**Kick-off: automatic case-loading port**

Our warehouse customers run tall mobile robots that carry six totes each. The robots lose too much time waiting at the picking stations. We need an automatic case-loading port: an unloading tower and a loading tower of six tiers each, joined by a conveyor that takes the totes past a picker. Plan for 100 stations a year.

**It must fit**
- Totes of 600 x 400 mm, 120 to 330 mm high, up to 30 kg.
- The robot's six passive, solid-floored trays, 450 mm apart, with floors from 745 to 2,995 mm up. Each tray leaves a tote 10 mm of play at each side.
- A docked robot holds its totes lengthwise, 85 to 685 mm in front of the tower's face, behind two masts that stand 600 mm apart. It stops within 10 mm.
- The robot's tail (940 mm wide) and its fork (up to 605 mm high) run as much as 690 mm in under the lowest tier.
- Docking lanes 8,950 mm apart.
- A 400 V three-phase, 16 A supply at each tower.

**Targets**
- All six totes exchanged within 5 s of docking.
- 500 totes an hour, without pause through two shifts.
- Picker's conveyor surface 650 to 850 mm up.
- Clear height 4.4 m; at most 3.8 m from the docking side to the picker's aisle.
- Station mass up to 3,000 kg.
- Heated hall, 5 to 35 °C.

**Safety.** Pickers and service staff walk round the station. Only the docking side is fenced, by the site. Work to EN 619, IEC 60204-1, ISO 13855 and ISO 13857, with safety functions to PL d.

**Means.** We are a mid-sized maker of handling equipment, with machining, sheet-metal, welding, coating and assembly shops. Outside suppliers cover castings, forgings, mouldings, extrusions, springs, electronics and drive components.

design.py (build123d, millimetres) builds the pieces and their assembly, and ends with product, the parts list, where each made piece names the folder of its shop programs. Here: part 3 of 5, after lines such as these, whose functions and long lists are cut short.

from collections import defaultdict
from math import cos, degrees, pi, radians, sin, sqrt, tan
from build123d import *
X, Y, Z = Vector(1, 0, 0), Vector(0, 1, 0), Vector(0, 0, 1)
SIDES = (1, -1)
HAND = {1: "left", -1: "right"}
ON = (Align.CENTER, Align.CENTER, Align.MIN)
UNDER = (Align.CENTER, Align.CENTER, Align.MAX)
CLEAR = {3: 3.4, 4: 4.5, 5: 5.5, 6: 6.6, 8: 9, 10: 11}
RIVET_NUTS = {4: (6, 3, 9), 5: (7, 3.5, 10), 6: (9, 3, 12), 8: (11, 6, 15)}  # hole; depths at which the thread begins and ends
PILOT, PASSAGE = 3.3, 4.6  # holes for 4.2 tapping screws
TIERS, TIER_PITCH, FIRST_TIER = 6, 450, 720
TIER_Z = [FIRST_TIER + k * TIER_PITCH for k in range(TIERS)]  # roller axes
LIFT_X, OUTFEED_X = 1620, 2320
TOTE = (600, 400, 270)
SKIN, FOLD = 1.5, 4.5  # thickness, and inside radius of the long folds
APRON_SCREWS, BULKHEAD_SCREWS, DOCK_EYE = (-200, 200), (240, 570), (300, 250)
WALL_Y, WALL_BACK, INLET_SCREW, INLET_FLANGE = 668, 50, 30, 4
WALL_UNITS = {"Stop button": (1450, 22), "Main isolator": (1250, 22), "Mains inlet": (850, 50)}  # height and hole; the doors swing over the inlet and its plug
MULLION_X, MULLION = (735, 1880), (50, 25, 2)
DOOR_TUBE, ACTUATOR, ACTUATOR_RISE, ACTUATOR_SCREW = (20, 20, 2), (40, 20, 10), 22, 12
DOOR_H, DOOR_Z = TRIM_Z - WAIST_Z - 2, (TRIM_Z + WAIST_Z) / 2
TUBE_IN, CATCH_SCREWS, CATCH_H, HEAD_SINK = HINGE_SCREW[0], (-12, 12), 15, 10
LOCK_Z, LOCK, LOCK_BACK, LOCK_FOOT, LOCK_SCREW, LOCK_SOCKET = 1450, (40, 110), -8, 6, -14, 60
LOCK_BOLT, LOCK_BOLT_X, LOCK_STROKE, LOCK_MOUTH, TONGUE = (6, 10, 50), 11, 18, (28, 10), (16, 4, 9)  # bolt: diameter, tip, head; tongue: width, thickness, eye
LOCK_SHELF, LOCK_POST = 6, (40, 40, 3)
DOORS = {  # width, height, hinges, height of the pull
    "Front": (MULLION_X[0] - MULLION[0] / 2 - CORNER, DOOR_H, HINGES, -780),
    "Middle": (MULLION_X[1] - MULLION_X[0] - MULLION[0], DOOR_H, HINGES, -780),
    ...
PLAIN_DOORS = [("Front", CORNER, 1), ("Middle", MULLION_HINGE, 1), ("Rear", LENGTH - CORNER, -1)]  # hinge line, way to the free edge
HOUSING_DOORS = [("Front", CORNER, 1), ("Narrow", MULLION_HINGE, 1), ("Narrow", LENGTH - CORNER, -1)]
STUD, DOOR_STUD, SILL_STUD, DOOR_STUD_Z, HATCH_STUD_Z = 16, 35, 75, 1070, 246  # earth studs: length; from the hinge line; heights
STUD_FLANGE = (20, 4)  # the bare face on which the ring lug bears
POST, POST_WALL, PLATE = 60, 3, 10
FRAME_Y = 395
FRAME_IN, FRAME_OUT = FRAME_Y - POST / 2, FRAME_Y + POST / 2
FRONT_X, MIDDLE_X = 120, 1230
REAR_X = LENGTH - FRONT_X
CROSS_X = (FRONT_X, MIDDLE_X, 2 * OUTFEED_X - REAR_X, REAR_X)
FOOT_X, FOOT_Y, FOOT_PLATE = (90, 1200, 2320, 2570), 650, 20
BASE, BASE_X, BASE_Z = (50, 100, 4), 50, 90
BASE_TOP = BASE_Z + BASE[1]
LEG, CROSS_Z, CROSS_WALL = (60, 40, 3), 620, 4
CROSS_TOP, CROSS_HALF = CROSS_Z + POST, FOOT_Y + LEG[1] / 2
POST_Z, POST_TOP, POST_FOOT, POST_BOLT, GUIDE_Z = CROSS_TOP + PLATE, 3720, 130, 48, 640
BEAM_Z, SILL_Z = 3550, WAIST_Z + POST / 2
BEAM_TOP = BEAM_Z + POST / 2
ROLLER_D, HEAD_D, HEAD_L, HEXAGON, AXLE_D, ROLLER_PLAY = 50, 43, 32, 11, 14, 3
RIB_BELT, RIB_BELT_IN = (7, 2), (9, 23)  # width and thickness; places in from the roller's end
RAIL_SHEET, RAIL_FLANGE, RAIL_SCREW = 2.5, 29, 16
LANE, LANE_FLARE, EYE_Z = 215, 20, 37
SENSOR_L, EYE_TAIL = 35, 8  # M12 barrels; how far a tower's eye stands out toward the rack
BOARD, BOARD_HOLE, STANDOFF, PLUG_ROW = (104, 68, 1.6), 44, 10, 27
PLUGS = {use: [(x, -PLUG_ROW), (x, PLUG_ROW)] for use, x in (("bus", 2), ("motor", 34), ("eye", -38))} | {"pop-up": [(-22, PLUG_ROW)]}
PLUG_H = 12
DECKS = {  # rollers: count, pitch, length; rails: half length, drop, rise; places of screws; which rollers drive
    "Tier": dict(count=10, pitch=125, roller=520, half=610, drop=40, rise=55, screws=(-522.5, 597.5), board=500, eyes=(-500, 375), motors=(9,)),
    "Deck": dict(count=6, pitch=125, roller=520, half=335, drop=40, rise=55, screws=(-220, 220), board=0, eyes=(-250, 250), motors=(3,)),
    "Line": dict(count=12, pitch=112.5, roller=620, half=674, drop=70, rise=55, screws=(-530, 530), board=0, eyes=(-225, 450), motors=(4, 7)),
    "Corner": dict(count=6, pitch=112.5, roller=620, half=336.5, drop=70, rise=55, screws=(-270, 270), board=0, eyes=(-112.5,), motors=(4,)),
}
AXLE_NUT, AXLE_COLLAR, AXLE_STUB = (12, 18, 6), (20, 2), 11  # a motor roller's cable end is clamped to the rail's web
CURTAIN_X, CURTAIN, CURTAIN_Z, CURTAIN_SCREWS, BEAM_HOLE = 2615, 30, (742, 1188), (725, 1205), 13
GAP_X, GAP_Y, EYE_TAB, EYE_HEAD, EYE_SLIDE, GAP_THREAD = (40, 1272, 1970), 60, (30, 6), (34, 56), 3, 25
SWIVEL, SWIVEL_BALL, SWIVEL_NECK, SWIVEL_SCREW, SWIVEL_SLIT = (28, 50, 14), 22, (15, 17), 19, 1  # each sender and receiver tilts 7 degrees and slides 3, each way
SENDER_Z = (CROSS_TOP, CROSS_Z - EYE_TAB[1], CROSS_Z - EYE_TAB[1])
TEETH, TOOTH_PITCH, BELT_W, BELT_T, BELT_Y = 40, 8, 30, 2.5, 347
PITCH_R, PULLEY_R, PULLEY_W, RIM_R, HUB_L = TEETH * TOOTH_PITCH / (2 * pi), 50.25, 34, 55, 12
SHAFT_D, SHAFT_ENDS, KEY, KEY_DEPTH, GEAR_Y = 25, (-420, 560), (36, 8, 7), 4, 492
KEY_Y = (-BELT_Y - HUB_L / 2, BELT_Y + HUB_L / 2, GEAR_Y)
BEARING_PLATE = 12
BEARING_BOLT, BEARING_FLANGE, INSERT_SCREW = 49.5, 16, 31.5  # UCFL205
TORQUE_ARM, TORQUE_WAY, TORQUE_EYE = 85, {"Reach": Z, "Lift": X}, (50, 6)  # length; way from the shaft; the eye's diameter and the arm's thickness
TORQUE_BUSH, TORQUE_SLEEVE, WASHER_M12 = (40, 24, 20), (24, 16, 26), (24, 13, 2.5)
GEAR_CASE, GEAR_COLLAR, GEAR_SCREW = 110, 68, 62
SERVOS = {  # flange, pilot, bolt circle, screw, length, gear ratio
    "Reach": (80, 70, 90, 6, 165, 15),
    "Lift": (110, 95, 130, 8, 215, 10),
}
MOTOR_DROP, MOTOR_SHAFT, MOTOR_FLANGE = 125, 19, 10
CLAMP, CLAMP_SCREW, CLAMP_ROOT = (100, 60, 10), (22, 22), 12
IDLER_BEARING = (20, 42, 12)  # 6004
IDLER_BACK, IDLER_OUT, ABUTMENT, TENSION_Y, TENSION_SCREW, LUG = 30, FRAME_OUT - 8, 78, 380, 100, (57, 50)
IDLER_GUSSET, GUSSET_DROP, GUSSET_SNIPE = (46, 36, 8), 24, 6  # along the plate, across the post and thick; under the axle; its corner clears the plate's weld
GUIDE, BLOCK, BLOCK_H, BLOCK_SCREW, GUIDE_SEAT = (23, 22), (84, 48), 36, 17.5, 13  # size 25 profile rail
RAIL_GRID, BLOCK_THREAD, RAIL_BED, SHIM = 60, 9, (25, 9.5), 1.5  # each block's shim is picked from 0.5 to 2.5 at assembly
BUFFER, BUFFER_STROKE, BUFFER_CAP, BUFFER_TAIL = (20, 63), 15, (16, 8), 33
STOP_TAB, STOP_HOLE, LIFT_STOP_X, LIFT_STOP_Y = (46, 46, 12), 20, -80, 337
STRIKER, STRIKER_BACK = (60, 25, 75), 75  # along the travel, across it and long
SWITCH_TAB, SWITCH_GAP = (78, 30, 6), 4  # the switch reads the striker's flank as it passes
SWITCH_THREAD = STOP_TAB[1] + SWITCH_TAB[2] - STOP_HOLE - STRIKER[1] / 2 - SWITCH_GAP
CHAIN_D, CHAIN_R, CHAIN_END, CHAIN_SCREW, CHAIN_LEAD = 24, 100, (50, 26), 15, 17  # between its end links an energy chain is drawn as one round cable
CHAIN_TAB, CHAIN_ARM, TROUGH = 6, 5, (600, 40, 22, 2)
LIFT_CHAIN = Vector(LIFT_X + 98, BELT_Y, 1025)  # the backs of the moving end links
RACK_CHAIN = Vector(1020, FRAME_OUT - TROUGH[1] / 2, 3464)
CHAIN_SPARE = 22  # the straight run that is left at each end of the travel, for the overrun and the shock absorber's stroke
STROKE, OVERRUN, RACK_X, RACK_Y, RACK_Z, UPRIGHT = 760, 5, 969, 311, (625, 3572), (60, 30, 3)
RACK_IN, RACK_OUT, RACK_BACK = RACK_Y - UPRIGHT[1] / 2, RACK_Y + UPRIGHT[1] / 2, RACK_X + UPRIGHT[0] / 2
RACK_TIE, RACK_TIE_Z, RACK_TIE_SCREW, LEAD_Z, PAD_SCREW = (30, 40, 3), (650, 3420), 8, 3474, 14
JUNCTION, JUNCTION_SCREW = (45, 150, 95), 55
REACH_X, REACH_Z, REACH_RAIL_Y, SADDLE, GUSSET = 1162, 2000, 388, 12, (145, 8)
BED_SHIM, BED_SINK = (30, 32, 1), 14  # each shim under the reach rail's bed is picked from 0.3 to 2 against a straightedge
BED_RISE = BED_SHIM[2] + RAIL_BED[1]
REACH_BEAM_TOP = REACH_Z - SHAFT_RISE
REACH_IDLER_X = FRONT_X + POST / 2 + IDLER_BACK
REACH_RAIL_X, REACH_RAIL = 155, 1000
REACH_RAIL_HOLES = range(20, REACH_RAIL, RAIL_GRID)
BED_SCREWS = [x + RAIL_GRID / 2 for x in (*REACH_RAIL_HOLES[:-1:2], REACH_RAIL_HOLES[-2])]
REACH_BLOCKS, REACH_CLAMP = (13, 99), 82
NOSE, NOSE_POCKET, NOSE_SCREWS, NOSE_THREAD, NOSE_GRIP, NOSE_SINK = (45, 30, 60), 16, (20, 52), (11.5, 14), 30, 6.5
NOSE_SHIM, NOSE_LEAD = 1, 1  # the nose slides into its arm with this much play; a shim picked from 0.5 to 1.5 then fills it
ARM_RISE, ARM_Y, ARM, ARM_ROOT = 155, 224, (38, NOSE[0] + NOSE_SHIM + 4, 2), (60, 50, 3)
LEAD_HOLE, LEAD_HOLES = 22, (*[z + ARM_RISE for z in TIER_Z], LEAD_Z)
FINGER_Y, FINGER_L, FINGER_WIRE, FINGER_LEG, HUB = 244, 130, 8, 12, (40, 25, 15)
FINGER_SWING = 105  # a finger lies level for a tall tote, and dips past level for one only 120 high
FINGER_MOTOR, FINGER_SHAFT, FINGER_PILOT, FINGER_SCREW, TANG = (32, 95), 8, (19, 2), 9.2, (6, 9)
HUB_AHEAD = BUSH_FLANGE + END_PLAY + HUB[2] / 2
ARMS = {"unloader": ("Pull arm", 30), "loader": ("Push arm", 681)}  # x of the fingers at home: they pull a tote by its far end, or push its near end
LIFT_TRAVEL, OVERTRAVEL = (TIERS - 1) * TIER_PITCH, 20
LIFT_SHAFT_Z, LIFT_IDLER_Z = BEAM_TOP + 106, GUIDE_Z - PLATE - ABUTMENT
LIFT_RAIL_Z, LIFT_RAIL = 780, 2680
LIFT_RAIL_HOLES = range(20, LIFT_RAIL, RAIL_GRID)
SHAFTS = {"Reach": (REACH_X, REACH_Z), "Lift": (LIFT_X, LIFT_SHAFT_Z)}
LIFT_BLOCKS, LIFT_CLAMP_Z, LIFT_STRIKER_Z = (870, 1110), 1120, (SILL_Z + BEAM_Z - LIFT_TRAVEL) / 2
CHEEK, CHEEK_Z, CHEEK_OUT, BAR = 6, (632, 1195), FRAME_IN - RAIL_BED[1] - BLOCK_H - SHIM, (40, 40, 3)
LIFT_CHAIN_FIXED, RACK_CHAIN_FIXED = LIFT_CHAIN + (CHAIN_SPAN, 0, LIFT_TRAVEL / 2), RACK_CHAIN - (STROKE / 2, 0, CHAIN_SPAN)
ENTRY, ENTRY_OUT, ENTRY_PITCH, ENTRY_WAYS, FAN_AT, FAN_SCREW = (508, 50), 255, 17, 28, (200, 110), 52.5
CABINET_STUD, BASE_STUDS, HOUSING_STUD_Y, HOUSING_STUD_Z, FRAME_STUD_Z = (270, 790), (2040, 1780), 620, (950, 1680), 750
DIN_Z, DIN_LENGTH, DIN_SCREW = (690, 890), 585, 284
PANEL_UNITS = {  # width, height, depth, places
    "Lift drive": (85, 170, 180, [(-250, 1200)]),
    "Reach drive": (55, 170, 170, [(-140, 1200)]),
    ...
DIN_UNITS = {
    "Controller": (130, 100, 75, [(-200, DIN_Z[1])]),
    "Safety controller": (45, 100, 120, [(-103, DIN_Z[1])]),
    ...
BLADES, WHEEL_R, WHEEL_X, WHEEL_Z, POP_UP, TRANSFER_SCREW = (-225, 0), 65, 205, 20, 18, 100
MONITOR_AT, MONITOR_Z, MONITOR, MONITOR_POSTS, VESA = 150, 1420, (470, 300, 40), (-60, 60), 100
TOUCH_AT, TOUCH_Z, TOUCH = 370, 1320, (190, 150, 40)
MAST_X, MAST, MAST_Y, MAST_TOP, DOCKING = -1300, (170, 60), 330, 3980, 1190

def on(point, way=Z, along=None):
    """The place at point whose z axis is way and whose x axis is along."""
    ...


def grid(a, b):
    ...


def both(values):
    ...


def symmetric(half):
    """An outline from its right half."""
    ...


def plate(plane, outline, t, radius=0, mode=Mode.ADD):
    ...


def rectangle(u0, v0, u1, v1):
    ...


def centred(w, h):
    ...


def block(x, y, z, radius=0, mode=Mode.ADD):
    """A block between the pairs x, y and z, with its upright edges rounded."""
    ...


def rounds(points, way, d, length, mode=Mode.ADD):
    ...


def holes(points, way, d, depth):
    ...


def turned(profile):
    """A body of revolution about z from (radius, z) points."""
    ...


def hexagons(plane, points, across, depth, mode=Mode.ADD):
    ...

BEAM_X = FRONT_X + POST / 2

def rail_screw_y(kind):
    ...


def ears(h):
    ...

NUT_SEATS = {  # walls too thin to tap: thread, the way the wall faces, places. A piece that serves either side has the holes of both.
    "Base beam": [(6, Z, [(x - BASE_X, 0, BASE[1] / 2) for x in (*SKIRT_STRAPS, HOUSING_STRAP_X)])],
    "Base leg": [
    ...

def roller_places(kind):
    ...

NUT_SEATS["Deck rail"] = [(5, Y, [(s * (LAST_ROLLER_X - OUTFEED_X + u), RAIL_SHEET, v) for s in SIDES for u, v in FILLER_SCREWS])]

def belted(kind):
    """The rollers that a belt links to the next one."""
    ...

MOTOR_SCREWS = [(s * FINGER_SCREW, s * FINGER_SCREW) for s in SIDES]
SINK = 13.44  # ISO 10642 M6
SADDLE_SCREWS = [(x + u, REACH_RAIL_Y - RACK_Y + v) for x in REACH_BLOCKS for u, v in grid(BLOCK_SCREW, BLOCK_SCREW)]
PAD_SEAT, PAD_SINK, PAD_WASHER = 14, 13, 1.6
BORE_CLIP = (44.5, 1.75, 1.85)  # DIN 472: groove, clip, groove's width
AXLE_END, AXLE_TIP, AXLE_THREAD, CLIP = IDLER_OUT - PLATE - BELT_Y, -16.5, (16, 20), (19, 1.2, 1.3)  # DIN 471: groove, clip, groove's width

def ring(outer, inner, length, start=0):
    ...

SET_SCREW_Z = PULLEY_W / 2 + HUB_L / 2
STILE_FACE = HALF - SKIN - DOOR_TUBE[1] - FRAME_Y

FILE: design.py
def make_guard_lock():
    """A spring drops its bolt through the tongue's eye, and its solenoid lifts it."""
    (w, h), (d, tip, head), face = LOCK, LOCK_BOLT, STILE_FACE - ACTUATOR[2]
    with BuildPart() as part:
        block((LOCK_SCREW - 8, face), (-w / 2, w / 2), (0, LOCK_FOOT), 2)
        block((LOCK_BACK, face), (-w / 2, w / 2), (0, h), 2)
        plate(Plane((0, 0, ACTUATOR_RISE), x_dir=Y, z_dir=X), centred(*LOCK_MOUTH), face, mode=Mode.SUBTRACT)
        holes([(LOCK_BOLT_X, 0, tip - 1)], Z, d + 0.1, head)
        holes([(LOCK_BOLT_X, 0, head)], Z, 2 * d + 0.1, 2 * d + LOCK_STROKE)
        holes([(LOCK_SCREW, v, 0) for v in CATCH_SCREWS], Z, CLEAR[5], LOCK_FOOT)
    return part.part


def make_lock_bolt():
    d, tip, head = LOCK_BOLT
    with BuildPart() as part:
        turned([(0, tip), (d / 2 - 1, tip), (d / 2, tip + 2), (d / 2, head), (d, head), (d, head + 2 * d), (0, head + 2 * d)])
    return part.part


def make_light_bar():
    with BuildPart() as part:
        block((-FRAME_Y - 15, FRAME_Y + 15), (-15, 15), (0, 5), 3)
        block((15 - FRAME_Y, FRAME_Y - 15), (-13, 13), (5, 22), 3)
        holes([(s * FRAME_Y, 0, 0) for s in SIDES], Z, CLEAR[6], 5)
    return part.part


def wall_unit(name, head):
    """The outer part of a 22 mm control, keyed in a hole of the skin."""
    r = WALL_UNITS[name][1] / 2
    with BuildPart() as part:
        turned([(0, -SKIN - 12), (r, -SKIN - 12), (r, 0), *head])
        block((0, r + 1.8), (-1.5, 1.5), (-SKIN, 0))
    return part.part


def wall_back(name):
    """A wall unit's contact block or terminal cover, whose collar locks on the neck."""
    r = WALL_UNITS[name][1] / 2
    with BuildPart() as part:
        turned([(0, -SKIN - WALL_BACK), (r + 12, -SKIN - WALL_BACK), (r + 12, -SKIN), (r, -SKIN), (r, -SKIN - 13), (0, -SKIN - 13)])
    return part.part


def make_stop_button():
    return wall_unit("Stop button", [(15, 0), (15, 12), (10, 12), (10, 20), (20, 20), (20, 28), (14, 33), (0, 34)])


def make_main_isolator():
    return wall_unit("Main isolator", [(32, 0), (32, 8), (24, 10), (22, 32), (0, 32)])


def make_mains_inlet():  # IEC 60309, 16 A, five poles
    r = WALL_UNITS["Mains inlet"][1] / 2
    with BuildPart() as part:
        turned([(0, -SKIN - 12), (r, -SKIN - 12), (r, 0), (31, 0), (31, 45), (28, 45), (28, 10), (0, 10)])
        plate(Plane.XY, centred(75, 75), INLET_FLANGE, 6)
        holes([(*p, 0) for p in grid(INLET_SCREW, INLET_SCREW)], Z, PASSAGE, INLET_FLANGE)
    return part.part


def make_finger_junction():
    d, w, h = JUNCTION
    with BuildPart() as part:
        block((-8, 0), (-w / 2, w / 2), (-20, 20))
        block((-d, 0), (-w / 2, w / 2), (20, h - 20))
        holes([(0, s * JUNCTION_SCREW, 0) for s in SIDES], -X, CLEAR[6], 8)
    return part.part


def make_din_rail():  # EN 60715, 35 x 7.5
    with BuildPart() as part:
        half = [(13.5, 0), (13.5, 6.5), (17.5, 6.5), (17.5, 7.5), (12.5, 7.5), (12.5, 1)]
        plate(Plane.YZ.offset(-DIN_LENGTH / 2), symmetric(half), DIN_LENGTH)
        holes([(s * DIN_SCREW, 0, 0) for s in SIDES], Z, CLEAR[5], 1)
    return part.part


def din_unit(name):
    w, h, d, _ = DIN_UNITS[name]
    with BuildPart() as part:
        foot = [(17.5, 7.5), (17.5, 6.5), (15, 6.5), (15, 3), (h / 2, 3)]
        plate(Plane.YZ.offset(-w / 2), symmetric([*foot, (h / 2, d - 14), (h / 2 - 12, d - 14), (h / 2 - 12, d)]), w)
    return part.part


def panel_unit(name):
    w, h, d, _ = PANEL_UNITS[name]
    with BuildPart() as part:
        block((-w / 2, w / 2), (-h / 2 - 16, h / 2 + 16), (0, 4), 3)
        block((-w / 2, w / 2), (-h / 2, h / 2), (4, d), 3)
        for k in range(4):  # cooling fins
            block((w / 2 - 12, w / 2), (-h / 2, h / 2), (10 + 10 * k, 16 + 10 * k), mode=Mode.SUBTRACT)
        holes([(0, e, 0) for e in ears(h)], Z, CLEAR[5], 4)
    return part.part


def make_fan():
    with BuildPart() as part:
        block((-60, 60), (-60, 60), (0, 25), 6)
        holes([(0, 0, 0)], Z, 114, 25)
        rounds([(0, 0, 2)], Z, 44, 23)
        with Locations((0, 0, 23.5)):
            Box(116, 5, 3)
            Box(5, 116, 3)
        turned([(0, 25), (22, 25), (22, 50), (64, 50), (64, 52), (0, 58)])  # hood
        holes([(*p, 0) for p in grid(FAN_SCREW, FAN_SCREW)], Z, CLEAR[4], 25)
    return part.part


def screen(size):  # VESA 100
    w, h, d = size
    block((-w / 2, w / 2), (-h / 2, h / 2), (0, d), 8)
    block((12 - w / 2, w / 2 - 12), (12 - h / 2, h / 2 - 12), (d - 2, d), mode=Mode.SUBTRACT)
    holes([(*p, 0) for p in grid(VESA / 2, VESA / 2)], Z, 4, 10)


def make_monitor():
    with BuildPart() as part:
        screen(MONITOR)
    return part.part


def make_touch_panel():
    with BuildPart() as part:
        screen(TOUCH)
        rounds([(60, -40, TOUCH[2] - 2)], Z, 36, 26)  # the picker's stop button
    return part.part


def make_transfer_base():
    end = DECKS["Corner"]["screws"][1]
    with BuildPart() as part:
        block((-end - 18, end + 18), (-125, 125), (0, 4), 5)
        block((26 - end, end - 26), (-125, 125), (-90, 0), 5)
        block((BLADES[0] + 14.9, BLADES[1] - 14.9), (-100.1, 100.1), (-60, 4), mode=Mode.SUBTRACT)
        block((BLADES[0] + 14.9, BLADES[1] - 14.9), (-110.1, 110.1), (-60, POP_UP - 54), mode=Mode.SUBTRACT)
        for x in BLADES:
            block((x - 12, x + 12), (-125, 125), (WHEEL_Z - WHEEL_R - 6, 4), mode=Mode.SUBTRACT)
        holes([(*p, 0) for p in grid(end, TRANSFER_SCREW)], Z, CLEAR[6], 4)
    return part.part


def make_transfer_cassette():
    with BuildPart() as part:
        block((BLADES[0] + 15, BLADES[1] - 15), (-100, 100), (-60, 12))
        block((BLADES[0] + 15, BLADES[1] - 15), (-110, 110), (-60, -54))
        for x, s in zip(BLADES, SIDES):
            block((x + s * 10.5, x + s * 18), (-WHEEL_X - 15, WHEEL_X + 15), (6, WHEEL_Z + WHEEL_R - 6))
            block((x - s * 10, x + s * 18), (40 - WHEEL_X, WHEEL_X - 40), (WHEEL_Z + WHEEL_R - 6, WHEEL_Z + WHEEL_R))
        holes([(BLADES[0], s * WHEEL_X, WHEEL_Z) for s in SIDES], X, 12.1, BLADES[1] - BLADES[0])
    return part.part


def make_transfer_wheels():
    with BuildPart() as part:
        rounds([(BLADES[0], 0, 0)], X, 12, BLADES[1] - BLADES[0])
        rounds([(x - 10, 0, 0) for x in BLADES], X, 2 * WHEEL_R, 20)
    return part.part


HEADS = {  # diameter, height and key
    "ISO4762": {3: (5.5, 3, 2.5), 4: (7, 4, 3), 5: (8.5, 5, 4), 6: (10, 6, 5), 8: (13, 8, 6), 10: (16, 10, 8), 12: (18, 12, 10)},
    "ISO7380": {3: (5.7, 1.65, 2), 5: (9.5, 2.75, 3), 6: (10.5, 3.3, 4)},
    "ISO10642": {6: (13.44, 0, 4)},
    "ISO4026": {6: (6, 0, 3)},
    "TAPPING": {4.2: (8, 3.1, 3)},
}


def make_screw(standard, d, length):
    across, high, key = HEADS[standard][d]
    r, head = d / 2, across / 2
    top = {
        "ISO4762": [(r, 0), (head, 0), (head, high)],
        "ISO10642": [(r, r - head), (head, 0)],
        "ISO4026": [(r, 0)],
    }.get(standard, [(r, 0), (head, 0), (head, high * 0.3), (head * 0.55, high)])
    with BuildPart() as part:
        turned([(0, -length), (r, -length), *top, (0, high)])
        hexagons(Plane.XY.offset(high), [(0, 0)], key, -d * 0.4, Mode.SUBTRACT)
    return part.part


def make_hex_bolt(d, length, across, high):
    with BuildPart() as part:
        hexagons(Plane.XY, [(0, 0)], across, high)
        Cylinder(d / 2, length, align=UNDER)
    return part.part


def rivet_nut(d):  # flush head; its counterbore and the bulge that it forms behind the wall are left off
    hole, _, end = RIVET_NUTS[d]
    return ring(hole, d, end, -end)


def make_earth_stud():
    with BuildPart() as part:
        Cylinder(3, STUD, align=ON)
        Cylinder(STUD_FLANGE[0] / 2, STUD_FLANGE[1], align=ON)
        hexagons(Plane.XY.offset(STUD_FLANGE[1]), [(0, 0)], 10, 6)
    return part.part


def make_circlip():
    with BuildPart() as part:
        Cylinder(12, CLIP[1], align=ON)
        block((8, 13.4), (-4.5, 4.5), (0, CLIP[1]), 1.5)
        holes([(0, 0, 0)], Z, CLIP[0], CLIP[1])
        block((0, 14), (-0.6, 0.6), (0, CLIP[1]), mode=Mode.SUBTRACT)
    return part.part


def make_bore_circlip():
    groove, t, _ = BORE_CLIP
    with BuildPart() as part:
        turned(rectangle(groove / 2 - 4, 0, groove / 2, t))
        block((15.5, 20.5), (-7, 7), (0, t), 1.5)
        block((0, groove), (-2, 2), (0, t), mode=Mode.SUBTRACT)
    return part.part


def make_nut(d, across, high):
    with BuildPart() as part:
        hexagons(Plane.XY, [(0, 0)], across, high)
        Hole(d / 2)
    return part.part


def make_lock_nut():
    with BuildPart() as part:
        hexagons(Plane.XY, [(0, 0)], 10, 5.2)
        turned([(0, 5.2), (4.7, 5.2), (4, 7), (0, 7)])
        Hole(3)
    return part.part


# ---------------------------------------------------------------- What the port works on: totes and the partner robot

def make_tote():
    l, w, h = TOTE[0] / 2, TOTE[1] / 2, TOTE[2]
    with BuildPart() as part:
        block((12 - l, l - 12), (12 - w, w - 12), (0, h), 10)
        for z in ((12, 18), (h - 62, h - 57), (h - 16, h)):
            block((-l, l), (-w, w), z, 16)
        for x in both((60, 180, 255)):
            block((x - 2, x + 2), (-w, w), (18, h - 16))
        for y in both((90, 160)):
            block((-l, l), (y - 2, y + 2), (18, h - 16))
        block((15 - l, l - 15), (15 - w, w - 15), (4, h), 7, Mode.SUBTRACT)
    return part.part


CHASSIS_Z, CHASSIS_HALF, CHASSIS_END = (30, 300), 470, 690
NOSE_START, NOSE_TAPER, DISPLAY, DISPLAY_AT = 220, 230, (180, 80, 4), (CHASSIS_END - 46, 0, 280)
HEADLAMP, HEADLAMP_Z, SIDE_LAMP_AT = ((300, 510), (370, CHASSIS_HALF), (-11, 11)), 200, (45, 130)
MAST_SEAM, MAST_BUTTON, MAST_PAD = 2110, (18, 1420), 4
HEAD_H, HEAD_COVER, BEACON_Y = 200, (-70, 350, 15), -316  # the cover's back, half length and lower edge


def make_robot_chassis():
    with BuildPart() as part:
        block((-220, CHASSIS_END - 170), (-CHASSIS_HALF, CHASSIS_HALF), CHASSIS_Z)
        fillet(part.edges().filter_by(Axis.X).group_by(Axis.Z)[-1], 45)
        rounds([(0, -400, 100), (0, 340, 100)], Y, 200, 60)
        rounds([(430, -300, 50), (430, 260, 50)], Y, 100, 40)
    return part.part


def robot_end(start, end, top, taper):
    """A rounded end of the chassis over its bumper, from x = start to x = end."""
    for z, less in (((CHASSIS_Z[0], 70), 25), ((70, 130), 0), ((130, top - 40), 25), ((top - 40, top), 50)):
        w, tip = CHASSIS_HALF - less / 2, end - less
        with BuildSketch(Plane.XY.offset(z[0])) as shape:
            Polygon((start, -w), (tip - taper, -w), (tip, 140 - w), (tip, w - 140), (tip - taper, w), (start, w), align=None)
            fillet(shape.vertices().filter_by(lambda v: v.X > start + 1), taper)
        extrude(shape.sketch, amount=z[1] - z[0])


def make_robot_nose():
    (x, _, z), (w, h, _) = DISPLAY_AT, DISPLAY
    with BuildPart() as part:
        robot_end(NOSE_START, CHASSIS_END, CHASSIS_Z[1], NOSE_TAPER)
        block((NOSE_START, CHASSIS_END - 40), (-300, 300), (CHASSIS_Z[1] - 40, 400), 70)
        plate(Plane((x, 0, z), x_dir=Y, z_dir=X), centred(w + 30, h + 16), 50, 8, Mode.SUBTRACT)
        block((x - 30, CHASSIS_END), (-110, 110), (135, 195), mode=Mode.SUBTRACT)  # the scanner's window
        for s in SIDES:
            block(HEADLAMP[0], [s * y for y in HEADLAMP[1]], [HEADLAMP_Z + v for v in HEADLAMP[2]], mode=Mode.SUBTRACT)
        rounds([(480, -300, 50), (480, 260, 50)], Y, 100, 40)
    return part.part


def make_robot_headlamp():
    with BuildPart() as part:
        robot_end(NOSE_START, CHASSIS_END, CHASSIS_Z[1], NOSE_TAPER)
        block(*HEADLAMP[:2], [HEADLAMP_Z + v for v in HEADLAMP[2]], mode=Mode.INTERSECT)
    return part.part


def domed(d, high):
    with BuildPart() as part:
        Cylinder(d / 2, high, align=ON)
        fillet(part.edges().group_by(Axis.Z)[-1], high / 3)
    return part.part


def make_robot_tail():
    with BuildPart() as part:
        robot_end(CHASSIS_END - 170, CHASSIS_END + 110, CHASSIS_Z[1] - 40, 130)
    return part.part


def make_robot_mast():
    with BuildPart() as part:
        for s in SIDES:
            for z, less in (((CHASSIS_Z[1], MAST_SEAM - 2), 0), ((MAST_SEAM - 2, MAST_SEAM + 2), 3), ((MAST_SEAM + 2, MAST_TOP), 0)):
                plate(Plane((0, s * MAST_Y, z[0])), centred(MAST[0] - 2 * less, MAST[1] - 2 * less), z[1] - z[0], 12 - less)
        plate(Plane((MAST_BUTTON[0], -MAST_Y - MAST[1] / 2, MAST_BUTTON[1]), x_dir=X, z_dir=-Y), centred(90, 180), MAST_PAD, 10)
        for z in (3430, 3880):
            block((-70, -30), (-MAST_Y, MAST_Y), (z - 20, z + 20))
    return part.part


def head_shell(seam, mode):
    """The hoist's housing on top of the mast, parted at its front cover."""
    back, half, low = HEAD_COVER
    plate(Plane.XZ.offset(-385), symmetric([(95, 0), (125, 50), (125, HEAD_H - 50), (85, HEAD_H)]), 770, 20)
    block((-HEAD_H, back), (-half - seam, half + seam), (low - seam, HEAD_H), mode=mode)


def make_robot_head():
    with BuildPart() as part:
        head_shell(2, Mode.SUBTRACT)
        block((-70, 70), (MAST[1] - MAST_Y, MAST_Y - MAST[1]), (-50, 0), 15)
    return part.part


def make_robot_head_cover():
    with BuildPart() as part:
        head_shell(0, Mode.INTERSECT)
    return part.part


def make_robot_tray():
    l, w = TOTE[0] / 2, TOTE[1] / 2
    with BuildPart() as part:
        for play, floor, mode in ((14, -30, Mode.ADD), (10, 0, Mode.SUBTRACT)):  # its mouth flares as wide as the lane's
            half = [(-l - play, w + play), (l - 100, w + play), (l, LANE + LANE_FLARE + play - 10)]
            plate(Plane.XY.offset(floor), [*[(x, -y) for x, y in half], *half[::-1]], 60 - floor, mode=mode)
        block((l - 75, l - 15), (MAST[1] / 2 - MAST_Y, MAST_Y - MAST[1] / 2), (-30, -4))
    return part.part


def make_robot_fork():
    with BuildPart() as part:
        block((MAST[0] / 2 + 10, 780), (-335, 335), (CHASSIS_Z[1] + 25, 605), 50)
        fillet(part.edges().group_by(Axis.Z)[-1], 18)
        block((0, 700), (-235, 235), (CHASSIS_Z[1] + 90, 605), 20, Mode.SUBTRACT)
        rounds([(330, 0, CHASSIS_Z[1])], Z, 340, 25)
    return part.part


# ---------------------------------------------------------------- Where each copy stands, what holds it and when it goes in

places, bodies, seats = defaultdict(list), defaultdict(list, frame=[]), defaultdict(list)
joins, joints, stops, couples, drives, tools, cables, order, anchored = [], [], [], [], [], [], [], [], []
entries = {"Entry grommet": {}, "Floor grommet": {}}
SCREWS = {"Cap screw": "ISO4762", "Button screw": "ISO7380", "Flush screw": "ISO10642", "Set screw": "ISO4026", "Tension screw": "ISO4017", "Hex bolt": "ISO4017"}
TAPPING = "Tapping screw"
EARTH = "#8fbf2a plastic"
# Metric screws without a lock nut go in with medium thread-locker


def axis_of(place):
    """The line of a place's z axis, and how far along it the place lies."""
    way = place.z_axis.direction
    along = place.position.dot(way)
    return tuple(round(c, 3) for c in (*way, *(place.position - way * along))), along


class Site:
    """A place in the station, and the list of assembly steps that is being written for it."""

    def __init__(self, place=Location(), steps=order):
        self.place, self.steps = place, steps

    def at(self, place):
        return Site(self.place * place, self.steps)

    def bench(self):
        return Site(self.place, [])

    def point(self, p):
        return [round(v, 3) for v in (self.place * Pos(Vector(p))).position]

    def way(self, v):
        return [round(c, 5) for c in (self.place * Pos(Vector(v))).position - self.place.position]

    def copy(self, piece, place, body="frame"):
        places[piece].append(self.place * place)
        bodies[body].append(f"{piece}-{len(places[piece])}")
        return bodies[body][-1]

    def step(self, names, way, travel=60):
        if isinstance(way, str):
            self.steps.append({"put": names, "in_place": way})
        elif isinstance(way, list):
            self.steps.append({"put": names, "path": [self.way(move) for move in way]})
        else:
            self.steps.append({"put": names, "from": self.way(way), "travel": travel})

    def put(self, piece, place, way=Z, travel=60, body="frame", **joined):
        name = self.copy(piece, place, body)
        self.step([name], way, travel)
        joins.extend([name, other, how] for how, others in joined.items() for other in others)
        for d, out, points in NUT_SEATS.get(piece, ()):
            step = {"put": [], "from": self.at(place).way(out), "travel": 20}
            for p in points:
                seat = self.at(place * on(p, out))
                line, depth = axis_of(seat.place)
                seats[line].append((depth, seat, (d, name, body, self.steps[-1], step)))
        return name

    def set_nut(self, d, host, body, after, step):
        if not step["put"]:
            self.steps.insert(self.steps.index(after) + 1, step)
        step["put"].append(self.copy(f"Rivet nut M{d}", Pos(), body))
        joins.append([step["put"][-1], host, "crimp"])

    def fit(self, bench, way, travel=100):
        name = "unit on " + bench.steps[0]["put"][0]
        order.append({"group": name, "steps": bench.steps})
        self.step(["@" + name], way, travel)

    def screws(self, piece, points, way, body="frame", path=None):
        """Screws that go in together. Each seat that one of them enters has its rivet nut set beforehand."""
        length = 9.5 if piece == TAPPING else int(piece.rpartition("x")[2])
        self.step([self.copy(piece, on(p, way), body) for p in points], path or way, length + 30)
        for p in points:
            line, head = axis_of(self.place * on(p, way))
            for depth, seat, nut in seats[line]:
                if 0 < head - depth < length:
                    seat.set_nut(*nut)

    def bolts(self, piece, points, way, grip):
        self.screws(piece, points, way)
        self.step([self.copy("Lock nut M6", on(Vector(p) - way * grip, -way)) for p in points], -way, 25)

    def joint(self, name, kind, carrier, point, axis, **words):
        joints.append({"name": name, "type": kind, "on": carrier, "moves": name, "at": self.point(point), "axis": self.way(axis), **words})

    def cable(self, d, corners, body="frame", then=None, finish="black rubber"):
        """A lead along straight runs with round corners; if it crosses a joint, its last run is on the body then."""
        p = [Vector(c) for c in corners]
        runs = [b - a for a, b in zip(p, p[1:])]
        through = [(p[0], runs[0])]
        for corner, a, b in zip(p[1:], runs, runs[1:]):
            back = max(3.2 * d * tan(radians(a.get_angle(b)) / 2), 2)
            through += [(corner - a.normalized() * back, a), (corner + b.normalized() * back, b)]
        through.append((p[-1], runs[-1]))
        through = [[body, self.point(q), self.way(v.normalized())] for q, v in through]
        through[-1][0] = then or body
        cables.append({"d": d, "finish": finish, "through": through})

    def chain(self, fixed, moving, way, body):
        """An energy chain: it leaves both end links along way, and turns back on a half circle."""
        across = (moving - fixed - way * (moving - fixed).dot(way)).normalized()
        centre = moving + way * CHAIN_SPARE - across * CHAIN_R
        bight = [(centre + out * CHAIN_R, heading) for out, heading in ((-across, way), (way, across), (across, -way))]
        through = [["frame", self.point(p), self.way(v)] for p, v in [(fixed, way), *bight]]
        cables.append({"d": CHAIN_D, "finish": "black plastic", "through": [*through, [body, self.point(moving), self.way(-way)]]})


def plug(kind, side, use, k):
    """The top of a plug on a deck's board; k = 0 is the lower one."""
    u, v = PLUGS[use][k]
    return Vector(DECKS[kind]["board"] + u, side * (DECKS[kind]["roller"] / 2 + ROLLER_PLAY + STANDOFF + BOARD[2] + PLUG_H), v)


def roller_deck(site, kind, label, side, way, travel, body="frame", guard=None, facing=1):
    """Rails, rollers, belts, built on a bench; the wiring is on the given side, and facing = -1 mirrors the eyes."""
    deck, xs, bench = DECKS[kind], roller_places(kind), site.bench()
    eyes = [facing * x for x in deck["eyes"]]
    size, rated, speed = ("Conveyor", 2, 500) if kind in ("Line", "Corner") else ("Tower", 3.3, 800)
    web, out = deck["roller"] / 2 + ROLLER_PLAY, side * Y
    rail = bench.put(f"{kind} rail", on((0, side * web, 0), Z, side * X), body=body)
    posts = [deck["board"] + s * BOARD_HOLE for s in SIDES]
    for x in posts:
        bench.put("Standoff", on((x, side * web, 0), out), -out, 15, body, press=[rail])
    names, tubes = [f"{label} roller {k + 1}" for k in range(len(xs))], []
    for k, x in enumerate(xs):
        sort, place = "motor" if k in deck["motors"] else "roller", on((x, 0, 0), -out, X)
        axle = bench.copy(f"{size} {sort} axle", place, body)
        tubes.append(bench.copy(f"{size} {sort} tube", place, names[k]))
        bench.step([axle, tubes[k]], -out, 70)
        bench.joint(names[k], "hinge", body, (x, 0, 0), Y)
        if sort == "motor":
            drives.append({"joint": names[k], "by": [axle, tubes[k]], "rated": rated, "peak": 2 * rated, "speed": round(degrees(2 * speed / ROLLER_D)), "brake": size == "Tower"})
            bench.put("Axle nut", on((x, side * (web + RAIL_SHEET), 0), out, Z), out, 20, body)  # tightened to 35 N m
    belts, zone = [], len(xs) // len(deck["motors"])
    for k in belted(kind):
        belts.append(bench.copy(f"{size} roller belt", on((xs[k], side * (RIB_BELT_IN[k % 2] - deck["roller"] / 2), 0), Y, X), body))
        driven, driving = (k, k + 1) if k < deck["motors"][k // zone] else (k + 1, k)
        couples.append({"follows": names[driven], "drive": names[driving], "between": [tubes[driven], tubes[driving]], "belt": belts[-1]})
    bench.step(belts, -out, 70)
    far = bench.bench() if guard else bench
    rail = far.put("Low rail" if kind == "Corner" else f"{kind} rail", on((0, -side * web, 0), Z, -side * X), -out, 70, body)
    if guard:
        for k in belted(kind):
            far.put(guard, on((xs[k] + deck["pitch"] / 2, -side * web, 0), out, X), out, 20, snap=[rail])
        bench.fit(far, -out, 70)
    bench.put("Zone board", on((deck["board"], side * (web + STANDOFF), 0), out, X), out, 30, body)
    bench.screws("Button screw M3x6", [(x, side * (web + STANDOFF + BOARD[2]), 0) for x in posts], out, body)
    eye, tail = ("Photo-eye", EYE_TAIL) if size == "Tower" else ("Flush photo-eye", SENSOR_L - RAIL_SHEET)
    bench.step([bench.copy(eye, on((x, side * (web + RAIL_SHEET), EYE_Z), out, X), body) for x in eyes], out, 70)
    for k, x in enumerate(eyes):
        start, end = Vector(x, side * (web + RAIL_SHEET + tail), EYE_Z), plug(kind, side, "eye", 1 - k)
        if kind == "Tier":  # close along the rail, where the rack passes
            along = [start + out * 13, Vector(end.X - 60, start.Y + side * 13, end.Z), end + out * 15 - X * 25, end + out * 15]
        else:
            y = side * (max(abs(start.Y), abs(end.Y)) + 13)
            over_board = [(end.X + 30, y, EYE_Z)] if x > deck["board"] else []
            along = [(x, y, EYE_Z), *over_board, (end.X, y, end.Z)]
        bench.cable(3.5, [start, *along, end], body)
    for k, m in enumerate(deck["motors"]):
        end = plug(kind, side, "motor", k)
        bench.cable(5, [(xs[m], side * (web + AXLE_STUB), 0), (xs[m], end.Y + side * 21, 0), end + out * 21, end], body)
    site.fit(bench, way, travel)
    for x in deck["screws"]:
        site.screws("Cap screw M6x16", [(x, s * rail_screw_y(kind), RAIL_SHEET - deck["drop"]) for s in SIDES], Z, body)


def gap_eye(site, piece):
    """A sender or receiver in its ball swivel. It is aimed by its signal lamp in the finished tower, and the two screws lock it."""
    unit = [site.copy(f"Swivel {name}", Pos()) for name in ("seat", "ball", "cap")]
    site.step(unit, Z, 30)
    site.screws("Button screw M5x20", [(0, s * SWIVEL_SCREW, -EYE_TAB[1]) for s in SIDES], -Z)
    site.put(piece, Pos(0, 0, SWIVEL_NECK[1]), Z, 40)


def base(site, side):
    bench = site.bench()
    beams = [bench.put("Base beam", Pos(BASE_X, FOOT_Y, BASE_Z + BASE[1] / 2))]
    legs = [bench.put("Base leg", Pos(x, FOOT_Y, BASE_TOP), weld=beams) for x in CROSS_X]
    kinds = zip(("Cross beam", "Cross beam", "Outfeed beam", "Outfeed beam"), CROSS_X, (X, -X, X, X), legs)
    cross = [bench.put(piece, on((x, 0, CROSS_Z + POST / 2), Z, along), weld=[leg]) for piece, x, along, leg in kinds]
    legs = [bench.put("Base leg", Pos(x, -FOOT_Y, BASE_TOP), -Z, weld=[beam]) for x, beam in zip(CROSS_X, cross)]
    beams.append(bench.put("Base beam", Pos(BASE_X, -FOOT_Y, BASE_Z + BASE[1] / 2), -Z, weld=legs))
    for s, beam in zip(SIDES, beams):
        for x in FOOT_X:
            bench.put("Foot plate", Pos(x, s * FOOT_Y, BASE_Z - FOOT_PLATE), -Z, weld=[beam])
    for x in BASE_STUDS:
        bench.put("Earth stud", Pos(x, side * FOOT_Y, BASE_TOP), weld=[beams[SIDES.index(side)]])
    senders = [on((x, side * GAP_Y, z), -Z, toward) for x, z, toward in zip(GAP_X, SENDER_Z, (X, -X, X))]
    for piece, place, way, beam in zip(("Eye stay", "Eye tab", "Eye stay"), senders, (Z, -Z, -Z), cross):
        bench.put(piece, place, way, weld=[beam])
    for place in senders:
        gap_eye(bench.at(place), "Gap sender")
    bench.step([bench.copy("Tower foot", on((x, s * FOOT_Y, 0), Z, (X if x < FRONT_X else -X) - s * Y)) for x in FOOT_X for s in SIDES], -Z)
    site.fit(bench, Z)
    wall = MIDDLE_X - LEG[0] / 2
    site.put("Bulkhead", Pos(wall - SKIN, 0, 0), [-X * 40, Z * 650])
    site.screws("Button screw M6x16", [(wall - SKIN, s * FOOT_Y, z) for s in SIDES for z in BULKHEAD_SCREWS], -X)
    for s in SIDES:
        site.put("Dock sensor", on((wall, s * DOCK_EYE[0], DOCK_EYE[1]), X), X)
        site.put("Dock sensor nut", on((wall - SKIN, s * DOCK_EYE[0], DOCK_EYE[1]), -X), -X)


def idler(site, name, centre, s, pull):
    """A flanged idler on two bearings; its axle has a cross thread along pull for the tension screw."""
    bench, w = site.at(on(centre, s * Y, pull)).bench(), IDLER_BEARING[2]
    wheel = bench.put("Idler", Pos(), body=name)
    for z in (-w, 0):
        inner, outer = bench.copy("Bearing inner ring", Pos(0, 0, z)), bench.copy("Bearing outer ring", Pos(0, 0, z), name)
        bench.step([inner, outer], Z)
        joins.append([outer, wheel, "press"])
    bench.put("Bore circlip", Pos(0, 0, w), Z, 20, name, snap=[wheel])
    axle = bench.put("Idler axle", Pos())
    bench.put("Circlip", Pos(0, 0, -w - CLIP[1]), -Z, 20, snap=[axle])
    bench.screws(f"Tension screw M8x{TENSION_SCREW}", [(ABUTMENT - TENSION_SCREW, 0, TENSION_Y - BELT_Y)], -X)
    bench.put("Lock nut M8", on((SHAFT_D / 2, 0, TENSION_Y - BELT_Y), X), X, 80)
    bench.joint(name, "hinge", "frame", (0, 0, 0), s * Z)
    site.fit(bench, -s * Y)
    site.put("Washer M10", on((centre[0], s * IDLER_OUT, centre[2]), s * Y), s * Y, 20)
    site.screws("Hex bolt M10x25", [(centre[0], s * (IDLER_OUT + 2), centre[2])], s * Y)
    return wheel


def chain_end(site, piece, place, grip, body="frame"):
    """An energy chain's end link, screwed on from behind."""
    here = site.at(place)
    here.put(piece, Pos(), Z, 30, body)
    here.screws("Cap screw M5x12", [(s * CHAIN_SCREW, 0, -grip) for s in SIDES], -Z, body)


def finger_unit(site, name, rack, s):
    """Nose, spindle, motor and finger, built on a bench and pushed into an arm's tip; z runs forward from the motor's face."""
    bench, hub_z = site.bench(), NOSE[2] + HUB_AHEAD
    nose = bench.put("Arm nose", Pos(), body=rack)
    for z, way in ((NOSE_POCKET, -Z), (NOSE[2], Z)):
        bench.put("Finger bush", on((0, 0, z), way), way, 40, rack, press=[nose])
    spindle = bench.put("Finger spindle", Pos(), -Z, 90, name)
    unit = [bench.copy("Finger motor", Pos(), rack), bench.copy("Finger shaft", Pos(), name)]
    bench.step(unit, -Z, 30)
    bench.screws("Cap screw M3x35", [(*p, NOSE_GRIP) for p in MOTOR_SCREWS], Z, rack)
    hub = bench.put("Finger hub", on((0, 0, hub_z), X, -Z), Z, 30, name)
    bench.put("Hub pin", on((0.5 - HUB[1] / 2, 0, hub_z), X), X, 30, name, press=[hub, spindle])
    bench.put("Finger", on((0, 0, hub_z), X, -Z), X, 30, name, glue=[hub])  # retaining compound
    site.fit(bench, Z, 170)
    site.put("Nose shim", on((NOSE[0] / 2, 0, NOSE[2] / 2), X, Z), s * Y, 40, rack)
    for way in (X, -X):
        site.screws("Button screw M5x12", [way * (ARM[1] / 2) + (NOSE_SHIM / 2, 0, z) for z in NOSE_SCREWS], way, rack)
    site.joint(name, "hinge", rack, (0, 0, NOSE[2]), -s * Z, range=[0, FINGER_SWING])
    drives.append({"joint": name, "by": unit, "rated": 1.2, "peak": 3, "speed": 360})

def rack_side(site, label, s, housed, found):
    """An upright with six arms and their fingers."""
    rack, bench, arm_tip = f"{label} reach", site.bench(), ARMS[label][1] + HUB_AHEAD
    upright = bench.put(f"Rack upright {HAND[s]}", Pos(RACK_X, s * RACK_Y, RACK_Z[0]), body=rack)
    for z in TIER_Z:
        root = bench.put("Arm root", on((RACK_X, s * RACK_IN, z + ARM_RISE), -s * Y, X), -s * Y, body=rack, weld=[upright])
        bench.put(ARMS[label][0], on((arm_tip, s * ARM_Y, z + ARM_RISE), s * Z, X), -s * Y, body=rack, weld=[root])
    saddle_z = REACH_BEAM_TOP + BED_RISE + BLOCK_H
    gusset = bench.put("Saddle gusset", Pos(RACK_X, s * (RACK_OUT + GUSSET[1] / 2), saddle_z), s * Y, body=rack, weld=[upright])
    bench.put(f"Saddle {HAND[s]}", Pos(RACK_X, s * RACK_Y, saddle_z), s * Y, body=rack, weld=[upright, gusset])
    striker = on((RACK_X + STRIKER_BACK, s * (RACK_OUT + GUSSET[1]), REACH_BEAM_TOP - POST - STOP_HOLE), s * Y, X)
    found["reach striker"] = bench.put("Striker", striker, s * Y, body=rack, weld=[gusset])
    if housed:
        link = Vector(RACK_CHAIN.X, s * RACK_CHAIN.Y, RACK_CHAIN.Z)
        bench.put("Rack chain tab", on((RACK_X, s * RACK_OUT, link.Z + CHAIN_TAB / 2), s * Z, X), s * Y, body=rack, weld=[upright])
        chain_end(bench, "Rack chain end", on(link, -Z, X), CHAIN_TAB, rack)
    for z in LEAD_HOLES:
        bench.put("Lead grommet", on((RACK_X, s * RACK_IN, z), -s * Y), [-s * Y * 50, X * 80], body=rack, snap=[upright])
    bench.put("Slide pad", on((RACK_X, s * RACK_OUT, BEAM_Z), s * Y, X), s * Y, body=rack)
    floors = [Vector(RACK_X + k * PAD_SCREW, s * (RACK_OUT + PAD_SEAT), BEAM_Z) for k in SIDES]
    bench.step([bench.copy("Washer M6", on(p, s * Y), rack) for p in floors], s * Y)
    bench.screws("Cap screw M6x30", [p + s * Y * PAD_WASHER for p in floors], s * Y, rack)
    for k, z in enumerate(TIER_Z):
        finger_unit(bench.at(on((arm_tip + NOSE[2], s * FINGER_Y, z + ARM_RISE - NOSE_SHIM / 2), -X, Z)), f"{label} finger {k + 1} {HAND[s]}", rack, s)
        x, y, z, top = RACK_X + 5 * (k % 3 - 1), s * (RACK_Y + 5 * (k // 3) - 2), z + ARM_RISE, LEAD_Z + 5 * (k // 3) - 2.5
        lead = [(arm_tip + NOSE[2] + FINGER_MOTOR[1], s * FINGER_Y, z), (x, s * FINGER_Y, z), (x, y, z), (x, y, top), (x, s * JUNCTION[1] / 2, top)]
        bench.cable(4, lead, rack)
    site.fit(bench, -s * Y, 150)
    site.screws("Flush screw M6x20", [(RACK_X + u, s * (RACK_Y + v), saddle_z + SADDLE) for u, v in SADDLE_SCREWS], Z, rack)


def stop_places(s):
    """The faces of the four stop tabs of a side frame, each looking at its striker."""
    back, under, beside = STRIKER[0] / 2 + BUFFER[1], REACH_BEAM_TOP - POST, LIFT_X + LIFT_STOP_X + STOP_HOLE
    return [
        on((RACK_X + STRIKER_BACK + OVERRUN + back, s * FRAME_Y, under), -X, -Z),
        on((RACK_X + STRIKER_BACK - STROKE - OVERRUN - back, s * FRAME_Y, under), X, -Z),
        on((beside, s * LIFT_STOP_Y, LIFT_STRIKER_Z - OVERTRAVEL - back), Z, -X),
        on((beside, s * LIFT_STOP_Y, LIFT_STRIKER_Z + LIFT_TRAVEL + OVERTRAVEL + back), -Z, -X),
    ]


def switch_places(s):
    """The limit switches' lock nuts. They trip 2 past the reach's stroke and 5 past the lift's."""
    out, t = STOP_TAB[1] + SWITCH_TAB[2], STOP_TAB[2]
    spots = ((0, -t), (0, -t), (-s * 15, 0), (s * 15, 0))
    return [place * on((out, y, root + SWITCH_TAB[0]), X, -Z) for place, (y, root) in zip(stop_places(s), spots)]


def door_catch(site, piece, place):
    here = site.at(place)
    here.put(piece, Pos())
    here.screws("Cap screw M5x25", [(0, v, CATCH_H) for v in CATCH_SCREWS], Z)


def guard_lock(site, name):
    unit = [site.copy("Guard lock", Pos()), site.copy("Lock bolt", Pos(LOCK_BOLT_X, 0, 0), name)]
    site.step(unit, Z)
    site.screws("Cap screw M5x12", [(LOCK_SCREW, v, LOCK_FOOT) for v in CATCH_SCREWS], Z)
    site.joint(name, "slide", "frame", (LOCK_BOLT_X, 0, LOCK_BOLT[2]), Z, range=[0, LOCK_STROKE])
    drives.append({"joint": name, "by": unit, "rated": 10, "peak": 20, "speed": 200})


def side_frame(site, label, s, housed):
    """A welded side frame with its rails, idlers, buffers and its half of the rack."""
    bench, y, found = site.bench(), s * FRAME_Y, {}
    front = bench.put("Corner post", Pos(FRONT_X, y, POST_Z))
    beam = bench.put("Reach beam", on((FRONT_X + POST / 2, y, REACH_BEAM_TOP - POST / 2), s * Z, X), X, weld=[front])
    sills = [bench.put("Front sill", Pos(FRONT_X + POST / 2, y, SILL_Z), X, weld=[front])]
    middle = bench.put("Middle post", Pos(MIDDLE_X, y, POST_Z), X, weld=[beam, sills[0]])
    sills.append(bench.put("Middle sill", Pos(MIDDLE_X + POST / 2, y, SILL_Z), X, weld=[middle]))
    guide = bench.put("Guide post", on((LIFT_X, y, GUIDE_Z), Z, s * X), X, weld=[sills[1]])
    sills.append(bench.put("Rear sill", Pos(LIFT_X + POST / 2, y, SILL_Z), X, weld=[guide]))
    top = bench.put("Top beam", Pos(FRONT_X + POST / 2, y, BEAM_Z), Z, 250, weld=[front, middle, guide])
    rear = bench.put("Corner post", on((REAR_X, y, POST_Z), Z, -X), X, weld=[top, sills[2]])
    for post, x in ((front, FRONT_X), (middle, MIDDLE_X), (rear, REAR_X)):
        bench.put("Post foot", on((x, y, CROSS_TOP), Z, Y), -Z, weld=[post])
    cap = bench.put("Post foot", Pos(LIFT_X, y, GUIDE_Z - PLATE), -Z, weld=[guide])
    inside, thick = s * (IDLER_OUT - PLATE), s * (FRAME_OUT - BEARING_PLATE)
    bench.put("Bearing plate", on((REACH_X, thick, REACH_Z), s * Y, -s * X), s * Y, weld=[beam, middle])
    bench.put("Lift bearing plate", on((LIFT_X, thick, LIFT_SHAFT_Z), s * Y, -s * X), s * Y, weld=[top])
    slotted = bench.put("Idler plate", on((REACH_IDLER_X, inside, REACH_Z), s * Y, X), s * Y, weld=[front])
    bench.put("Idler gusset", on((BEAM_X, inside, REACH_Z - GUSSET_DROP), -s * Z, X), -s * Y, weld=[front, slotted])
    bench.put("Tension lug", on((REACH_IDLER_X + ABUTMENT, s * (FRAME_OUT - LUG[0] / 2), REACH_Z), X, Y), X, weld=[slotted])
    bench.put("Idler plate", on((LIFT_X, inside, LIFT_IDLER_Z), s * Y, Z), s * Y, weld=[cap])
    reach_rail = bench.at(Pos(REACH_RAIL_X, s * REACH_RAIL_Y, REACH_BEAM_TOP + BED_RISE))
    lift_rail = bench.at(on((LIFT_X, s * (FRAME_IN - RAIL_BED[1]), LIFT_RAIL_Z), -s * Y, Z))
    lift_rail.put("Lift rail bed", Pos(), weld=[guide])
    ends = stop_places(s)
    tabs = [bench.put("Stop tab", place, s * Y, weld=[beam]) for place in ends[:2]]
    for place, lapped in zip(ends[2:], (sills[1], top)):
        tabs.append(bench.put("Lift stop tab", on((place * Pos(0, 0, -STOP_TAB[2] / 2)).position, -s * Z, -X), -s * Y, weld=[lapped]))
    outside = s * (FRAME_OUT + MULLION[1] / 2)
    mullions = [bench.put("Hinge mullion", on((MULLION_X[0], outside, DOOR_Z), s * Z, X), s * Y, weld=[sills[0], beam, top])]
    if housed:
        lift_link, rack_link = (Vector(p.X, s * p.Y, p.Z) for p in (LIFT_CHAIN_FIXED, RACK_CHAIN_FIXED))
        bench.put("Chain arm", on(lift_link, s * Z, X), X, weld=[guide])
        bench.put("Chain trough", Pos(rack_link), -s * Y, weld=[middle, mullions[0]])
        for place, tab in zip(switch_places(s), tabs):
            bench.at(place).put("Switch tab", Pos(), Z, 20, weld=[tab])
    else:
        mullions.append(bench.put("Plain mullion", Pos(MULLION_X[1], outside, DOOR_Z), s * Y, weld=[sills[2], top]))
    bench.put("Earth stud", on((MIDDLE_X + POST / 2, y, FRAME_STUD_Z), X), X, weld=[middle])
    doors = [(kind, x, way, x + way * (DOORS[kind][0] - TUBE_IN)) for kind, x, way in (HOUSING_DOORS if housed else PLAIN_DOORS)]
    for kind, x, way, free in doors:
        under = sills[0 if way > 0 else 2]
        bench.put("Earth stud", Pos(x + way * SILL_STUD, y, SILL_Z + POST / 2), weld=[under])
        if kind == "Narrow":
            support = bench.put("Lock post", Pos(free, y, SILL_Z + POST / 2), -s * Y, weld=[under])
        else:
            support = mullions[0 if kind == "Front" else 1]
        bench.put("Lock shelf", on((free, y, LOCK_Z - LOCK_SHELF / 2), -s * way * Z, s * Y), -s * Y, weld=[support])
    found["buffers"] = [bench.at(place).put("Buffer", Pos(STOP_HOLE, 0, 0), Z, BUFFER_TAIL + 2) for place in ends]
    if housed:
        for place in switch_places(s):
            bench.at(place).put("Limit switch", Pos(), Z, SWITCH_THREAD + 2)
        chain_end(bench, "Lift chain end", on(lift_link, -X, Z), CHAIN_ARM)
        chain_end(bench, "Rack chain end", Pos(rack_link), TROUGH[3])
    for k, (*_, free) in enumerate(doors):
        guard_lock(bench.at(on((free, y, LOCK_Z), Z, s * Y)), f"{label} {HAND[s]} door {k + 1} bolt")
        door_catch(bench, "Door magnet", on((free, y, BEAM_TOP), Z, s * Y))
    bench.put("Curtain receiver" if housed else "Curtain sender", Pos(REAR_X + POST / 2, y, 0), X)
    bench.screws("Cap screw M6x16", [(REAR_X + POST / 2 + 4, y, z) for z in CURTAIN_SCREWS], X)
    reach_rail.step([reach_rail.copy("Bed shim", on((x, 0, -BED_RISE), Z, -s * X)) for x in BED_SCREWS], Z, 20)
    reach_rail.put("Reach rail bed", Pos(), -s * Y)
    reach_rail.screws("Flush screw M6x20", [(x, 0, (SINK - BED_SINK) / 2) for x in BED_SCREWS], Z)
    unit = reach_rail.bench()
    unit.put("Reach rail", Pos())
    blocks = [unit.put("Guide block", Pos(RACK_X + x - REACH_RAIL_X, 0, 0), X, 230, f"{label} reach") for x in REACH_BLOCKS]
    reach_rail.fit(unit, -s * Y)
    reach_rail.screws("Cap screw M6x20", [(x, 0, GUIDE_SEAT) for x in REACH_RAIL_HOLES[:-5]], Z)
    reach_rail.screws("Cap screw M6x20", [(x, 0, GUIDE_SEAT) for x in REACH_RAIL_HOLES[-5:]], Z)
    bench.steps[-1]["aside"] = {name: [-STROKE / 2, 0, 0] for name in blocks}
    lift_rail.put("Lift rail", Pos())
    lift_rail.screws("Cap screw M6x20", [(x, 0, GUIDE_SEAT) for x in LIFT_RAIL_HOLES], Z)
    for z in reversed(LIFT_BLOCKS):
        lift_rail.put("Guide block", Pos(z - LIFT_RAIL_Z, 0, 0), [X * (LIFT_RAIL_Z - BLOCK[0] - z), Z * 60], body=f"{label} lift")
    for axis, (x, z) in SHAFTS.items():
        seat = bench.at(on((x, thick, z), -s * Y, X))
        seat.step([seat.copy("Bearing housing", Pos()), seat.copy("Bearing insert", Pos(), f"{label} {axis.lower()} shaft")], Z)
        seat.step([seat.copy("Washer M12", Pos(0, k * BEARING_BOLT, BEARING_FLANGE)) for k in SIDES], Z)
        seat.screws("Cap screw M12x30", [(0, k * BEARING_BOLT, BEARING_FLANGE + WASHER_M12[2]) for k in SIDES], Z)
    found["reach idler"] = idler(bench, f"{label} reach idler {HAND[s]}", (REACH_IDLER_X, s * BELT_Y, REACH_Z), s, X)
    found["lift idler"] = idler(bench, f"{label} lift idler {HAND[s]}", (LIFT_X, s * BELT_Y, LIFT_IDLER_Z), s, Z)
    rack_side(bench, label, s, housed, found)
    site.fit(bench, s * Y, 500)
    site.screws("Cap screw M8x25", [(x, y + k * POST_BOLT, POST_Z) for x in (FRONT_X, MIDDLE_X, REAR_X) for k in SIDES], Z)
    return found


def carriage(site, lift, side):
    bench, found = site.at(Pos(LIFT_X, 0, 0)).bench(), {}
    cheeks = [bench.put("Carriage cheek", Pos(0, CHEEK_OUT - CHEEK / 2, CHEEK_Z[0]), body=lift)]
    beams = [bench.put("Carriage beam", Pos(x, 0, CROSS_TOP - BAR[1] / 2), -Y, body=lift, weld=cheeks) for x in DECKS["Deck"]["screws"]]
    cheeks.append(bench.put("Carriage cheek", Pos(0, CHEEK / 2 - CHEEK_OUT, CHEEK_Z[0]), -Y, body=lift, weld=beams))
    for s, cheek in zip(SIDES, cheeks):
        bench.put("Clamp back", on((PULLEY_R + BELT_T, s * BELT_Y, LIFT_CLAMP_Z), X, -s * Z), X, body=lift, weld=[cheek])
        found[s] = bench.put("Striker", on((LIFT_STOP_X, s * CHEEK_OUT, LIFT_STRIKER_Z), s * Y, Z), s * Y, body=lift, weld=[cheek])
    link = on((LIFT_CHAIN.X - LIFT_X, side * LIFT_CHAIN.Y, LIFT_CHAIN.Z), X, -side * Z)
    bench.put("Chain tab", link, side * Y, body=lift, weld=[cheeks[SIDES.index(side)]])
    chain_end(bench, "Lift chain end", link, CHAIN_TAB, lift)
    site.fit(bench, -side * Y, 1200)
    tools.append({"on": beams[0], "at": site.point((LIFT_X, 0, FIRST_TIER + ROLLER_D / 2)), "payload_kg": 30})
    return found


def cross_shaft(site, name, x, z, side):
    """The keyed shaft of a belt axis with its pulleys; its long end goes into the housing."""
    bench, pulleys, floor = site.at(Pos(x, 0, z)).bench(), {}, SHAFT_D / 2 - KEY_DEPTH
    shaft = bench.put("Drive shaft", on((0, 0, 0), Z, side * Y), body=name)
    for s in SIDES:
        bench.put("Key", on((0, s * KEY_Y[1], floor), Z, Y), Z, 20, name)
        pulleys[s] = bench.put("Drive pulley", on((0, s * BELT_Y, 0), s * Y, Z), s * Y, 230, name)
        bench.screws("Set screw M6x10", [(0, s * (BELT_Y + SET_SCREW_Z), -SHAFT_D / 2 - 10)], -Z, name)
    bench.joint(name, "hinge", "frame", (0, 0, 0), Y)
    site.fit(bench, -side * Y, 400)
    return pulleys


def belt_axis(site, label, axis, x, z, side, pulleys, frames):
    """Locks a cross shaft in its bearings and adds its gear unit, belts and clamps."""
    slide, shaft, rotor = f"{label} {axis.lower()}", f"{label} {axis.lower()} shaft", f"{label} {axis.lower()} rotor"
    here, ratio = site.at(Pos(x, 0, z)), SERVOS[axis][-1]
    for s in SIDES:
        here.screws("Set screw M6x6", [(-SHAFT_D / 2 - 6, s * (FRAME_OUT - BEARING_PLATE - INSERT_SCREW), 0)], -X, shaft, [-X * 80, Z * 100, s * Y * 100])
    here.put("Key", on((0, side * GEAR_Y, SHAFT_D / 2 - KEY_DEPTH), Z, Y), Z, 20, shaft)
    gear = here.at(on((0, side * GEAR_Y, 0), Z, side * X)).bench()
    box = [gear.copy(f"{axis} gearbox", Pos()), gear.copy(f"{axis} gear output", on((0, 0, 0), Y, Z), shaft), gear.copy(f"{axis} gear input", Pos(0, 0, -MOTOR_DROP), rotor)]
    motor = [gear.copy(f"{axis} motor", Pos(0, 0, -MOTOR_DROP)), gear.copy(f"{axis} rotor", Pos(0, 0, -MOTOR_DROP), rotor)]
    gear.step(box + motor, Y)
    eye = gear.at(on(TORQUE_WAY[axis] * TORQUE_ARM + Y * (FRAME_OUT - GEAR_Y), Y))
    bush = [eye.copy("Torque bush", Pos(0, 0, (TORQUE_SLEEVE[2] - TORQUE_BUSH[2]) / 2)), eye.copy("Torque sleeve", Pos())]
    eye.step(bush, -Z, 40)
    joins.append([bush[0], box[0], "press"])
    here.fit(gear, side * Y, 150)
    pin = Site(eye.place, site.steps).at(Pos(0, 0, TORQUE_SLEEVE[2]))
    pin.put("Washer M12", Pos())
    pin.screws("Cap screw M12x40", [(0, 0, WASHER_M12[2])], Z)
    here.screws("Set screw M6x10", [(side * (SHAFT_D / 2 + 10), side * (GEAR_Y + GEAR_SCREW), 0)], side * X, shaft)
    gear.joint(rotor, "hinge", "frame", (0, 0, -MOTOR_DROP), Z)
    couples.append({"follows": rotor, "drive": shaft, "ratio": ratio, "between": [box[2], box[1]], "unit": True})
    for s in SIDES:
        if axis == "Reach":
            face = site.at(on((RACK_X + REACH_CLAMP, s * BELT_Y, z - PULLEY_R), -Z, -s * X))
            face.put("Clamp back", Pos(0, 0, BELT_T), [-Z * 4, s * Y * 120], body=slide)
            belt = here.put("Reach belt", on((0, s * BELT_Y, 0), Y, -X), "threaded")
            clamp = face.put("Reach clamp", Pos(), [-Z * 4, s * Y * 120], body=slide)
            face.screws("Cap screw M6x30", [(*p, -CLAMP[2]) for p in grid(*CLAMP_SCREW)], -Z, slide)
        else:
            face = site.at(on((x + PULLEY_R, s * BELT_Y, LIFT_CLAMP_Z), X, Z))
            belt = here.put("Lift belt", on((0, s * BELT_Y, 0), Y, -Z), "threaded")
            clamp = face.put("Lift clamp", Pos(), s * Y, 80, slide)
            face.screws("Cap screw M6x25", [(*p, BELT_T + CLAMP[2]) for p in grid(*CLAMP_SCREW)], Z, slide)
        couples.append({"follows": f"{slide} idler {HAND[s]}", "drive": shaft, "between": [frames[s][f"{axis.lower()} idler"], pulleys[s]], "belt": belt})
    couples.append({"follows": shaft, "drive": slide, "ratio": degrees(1 / PITCH_R) * (1 if axis == "Reach" else -1), "between": [pulleys[s], clamp], "belt": belt})
    # Motor torque x ratio x 0.93 over the pitch radius. Six full totes drag with 620 N, 1120 N at 2 m/s2; the full lift asks 640 N, 970 N at 5 m/s2.
    rated, speed = (650, 1000) if axis == "Reach" else (900, 1500)
    drives.append({"joint": slide, "by": motor, "rated": rated, "peak": 2.8 * rated, "speed": speed, "brake": True})
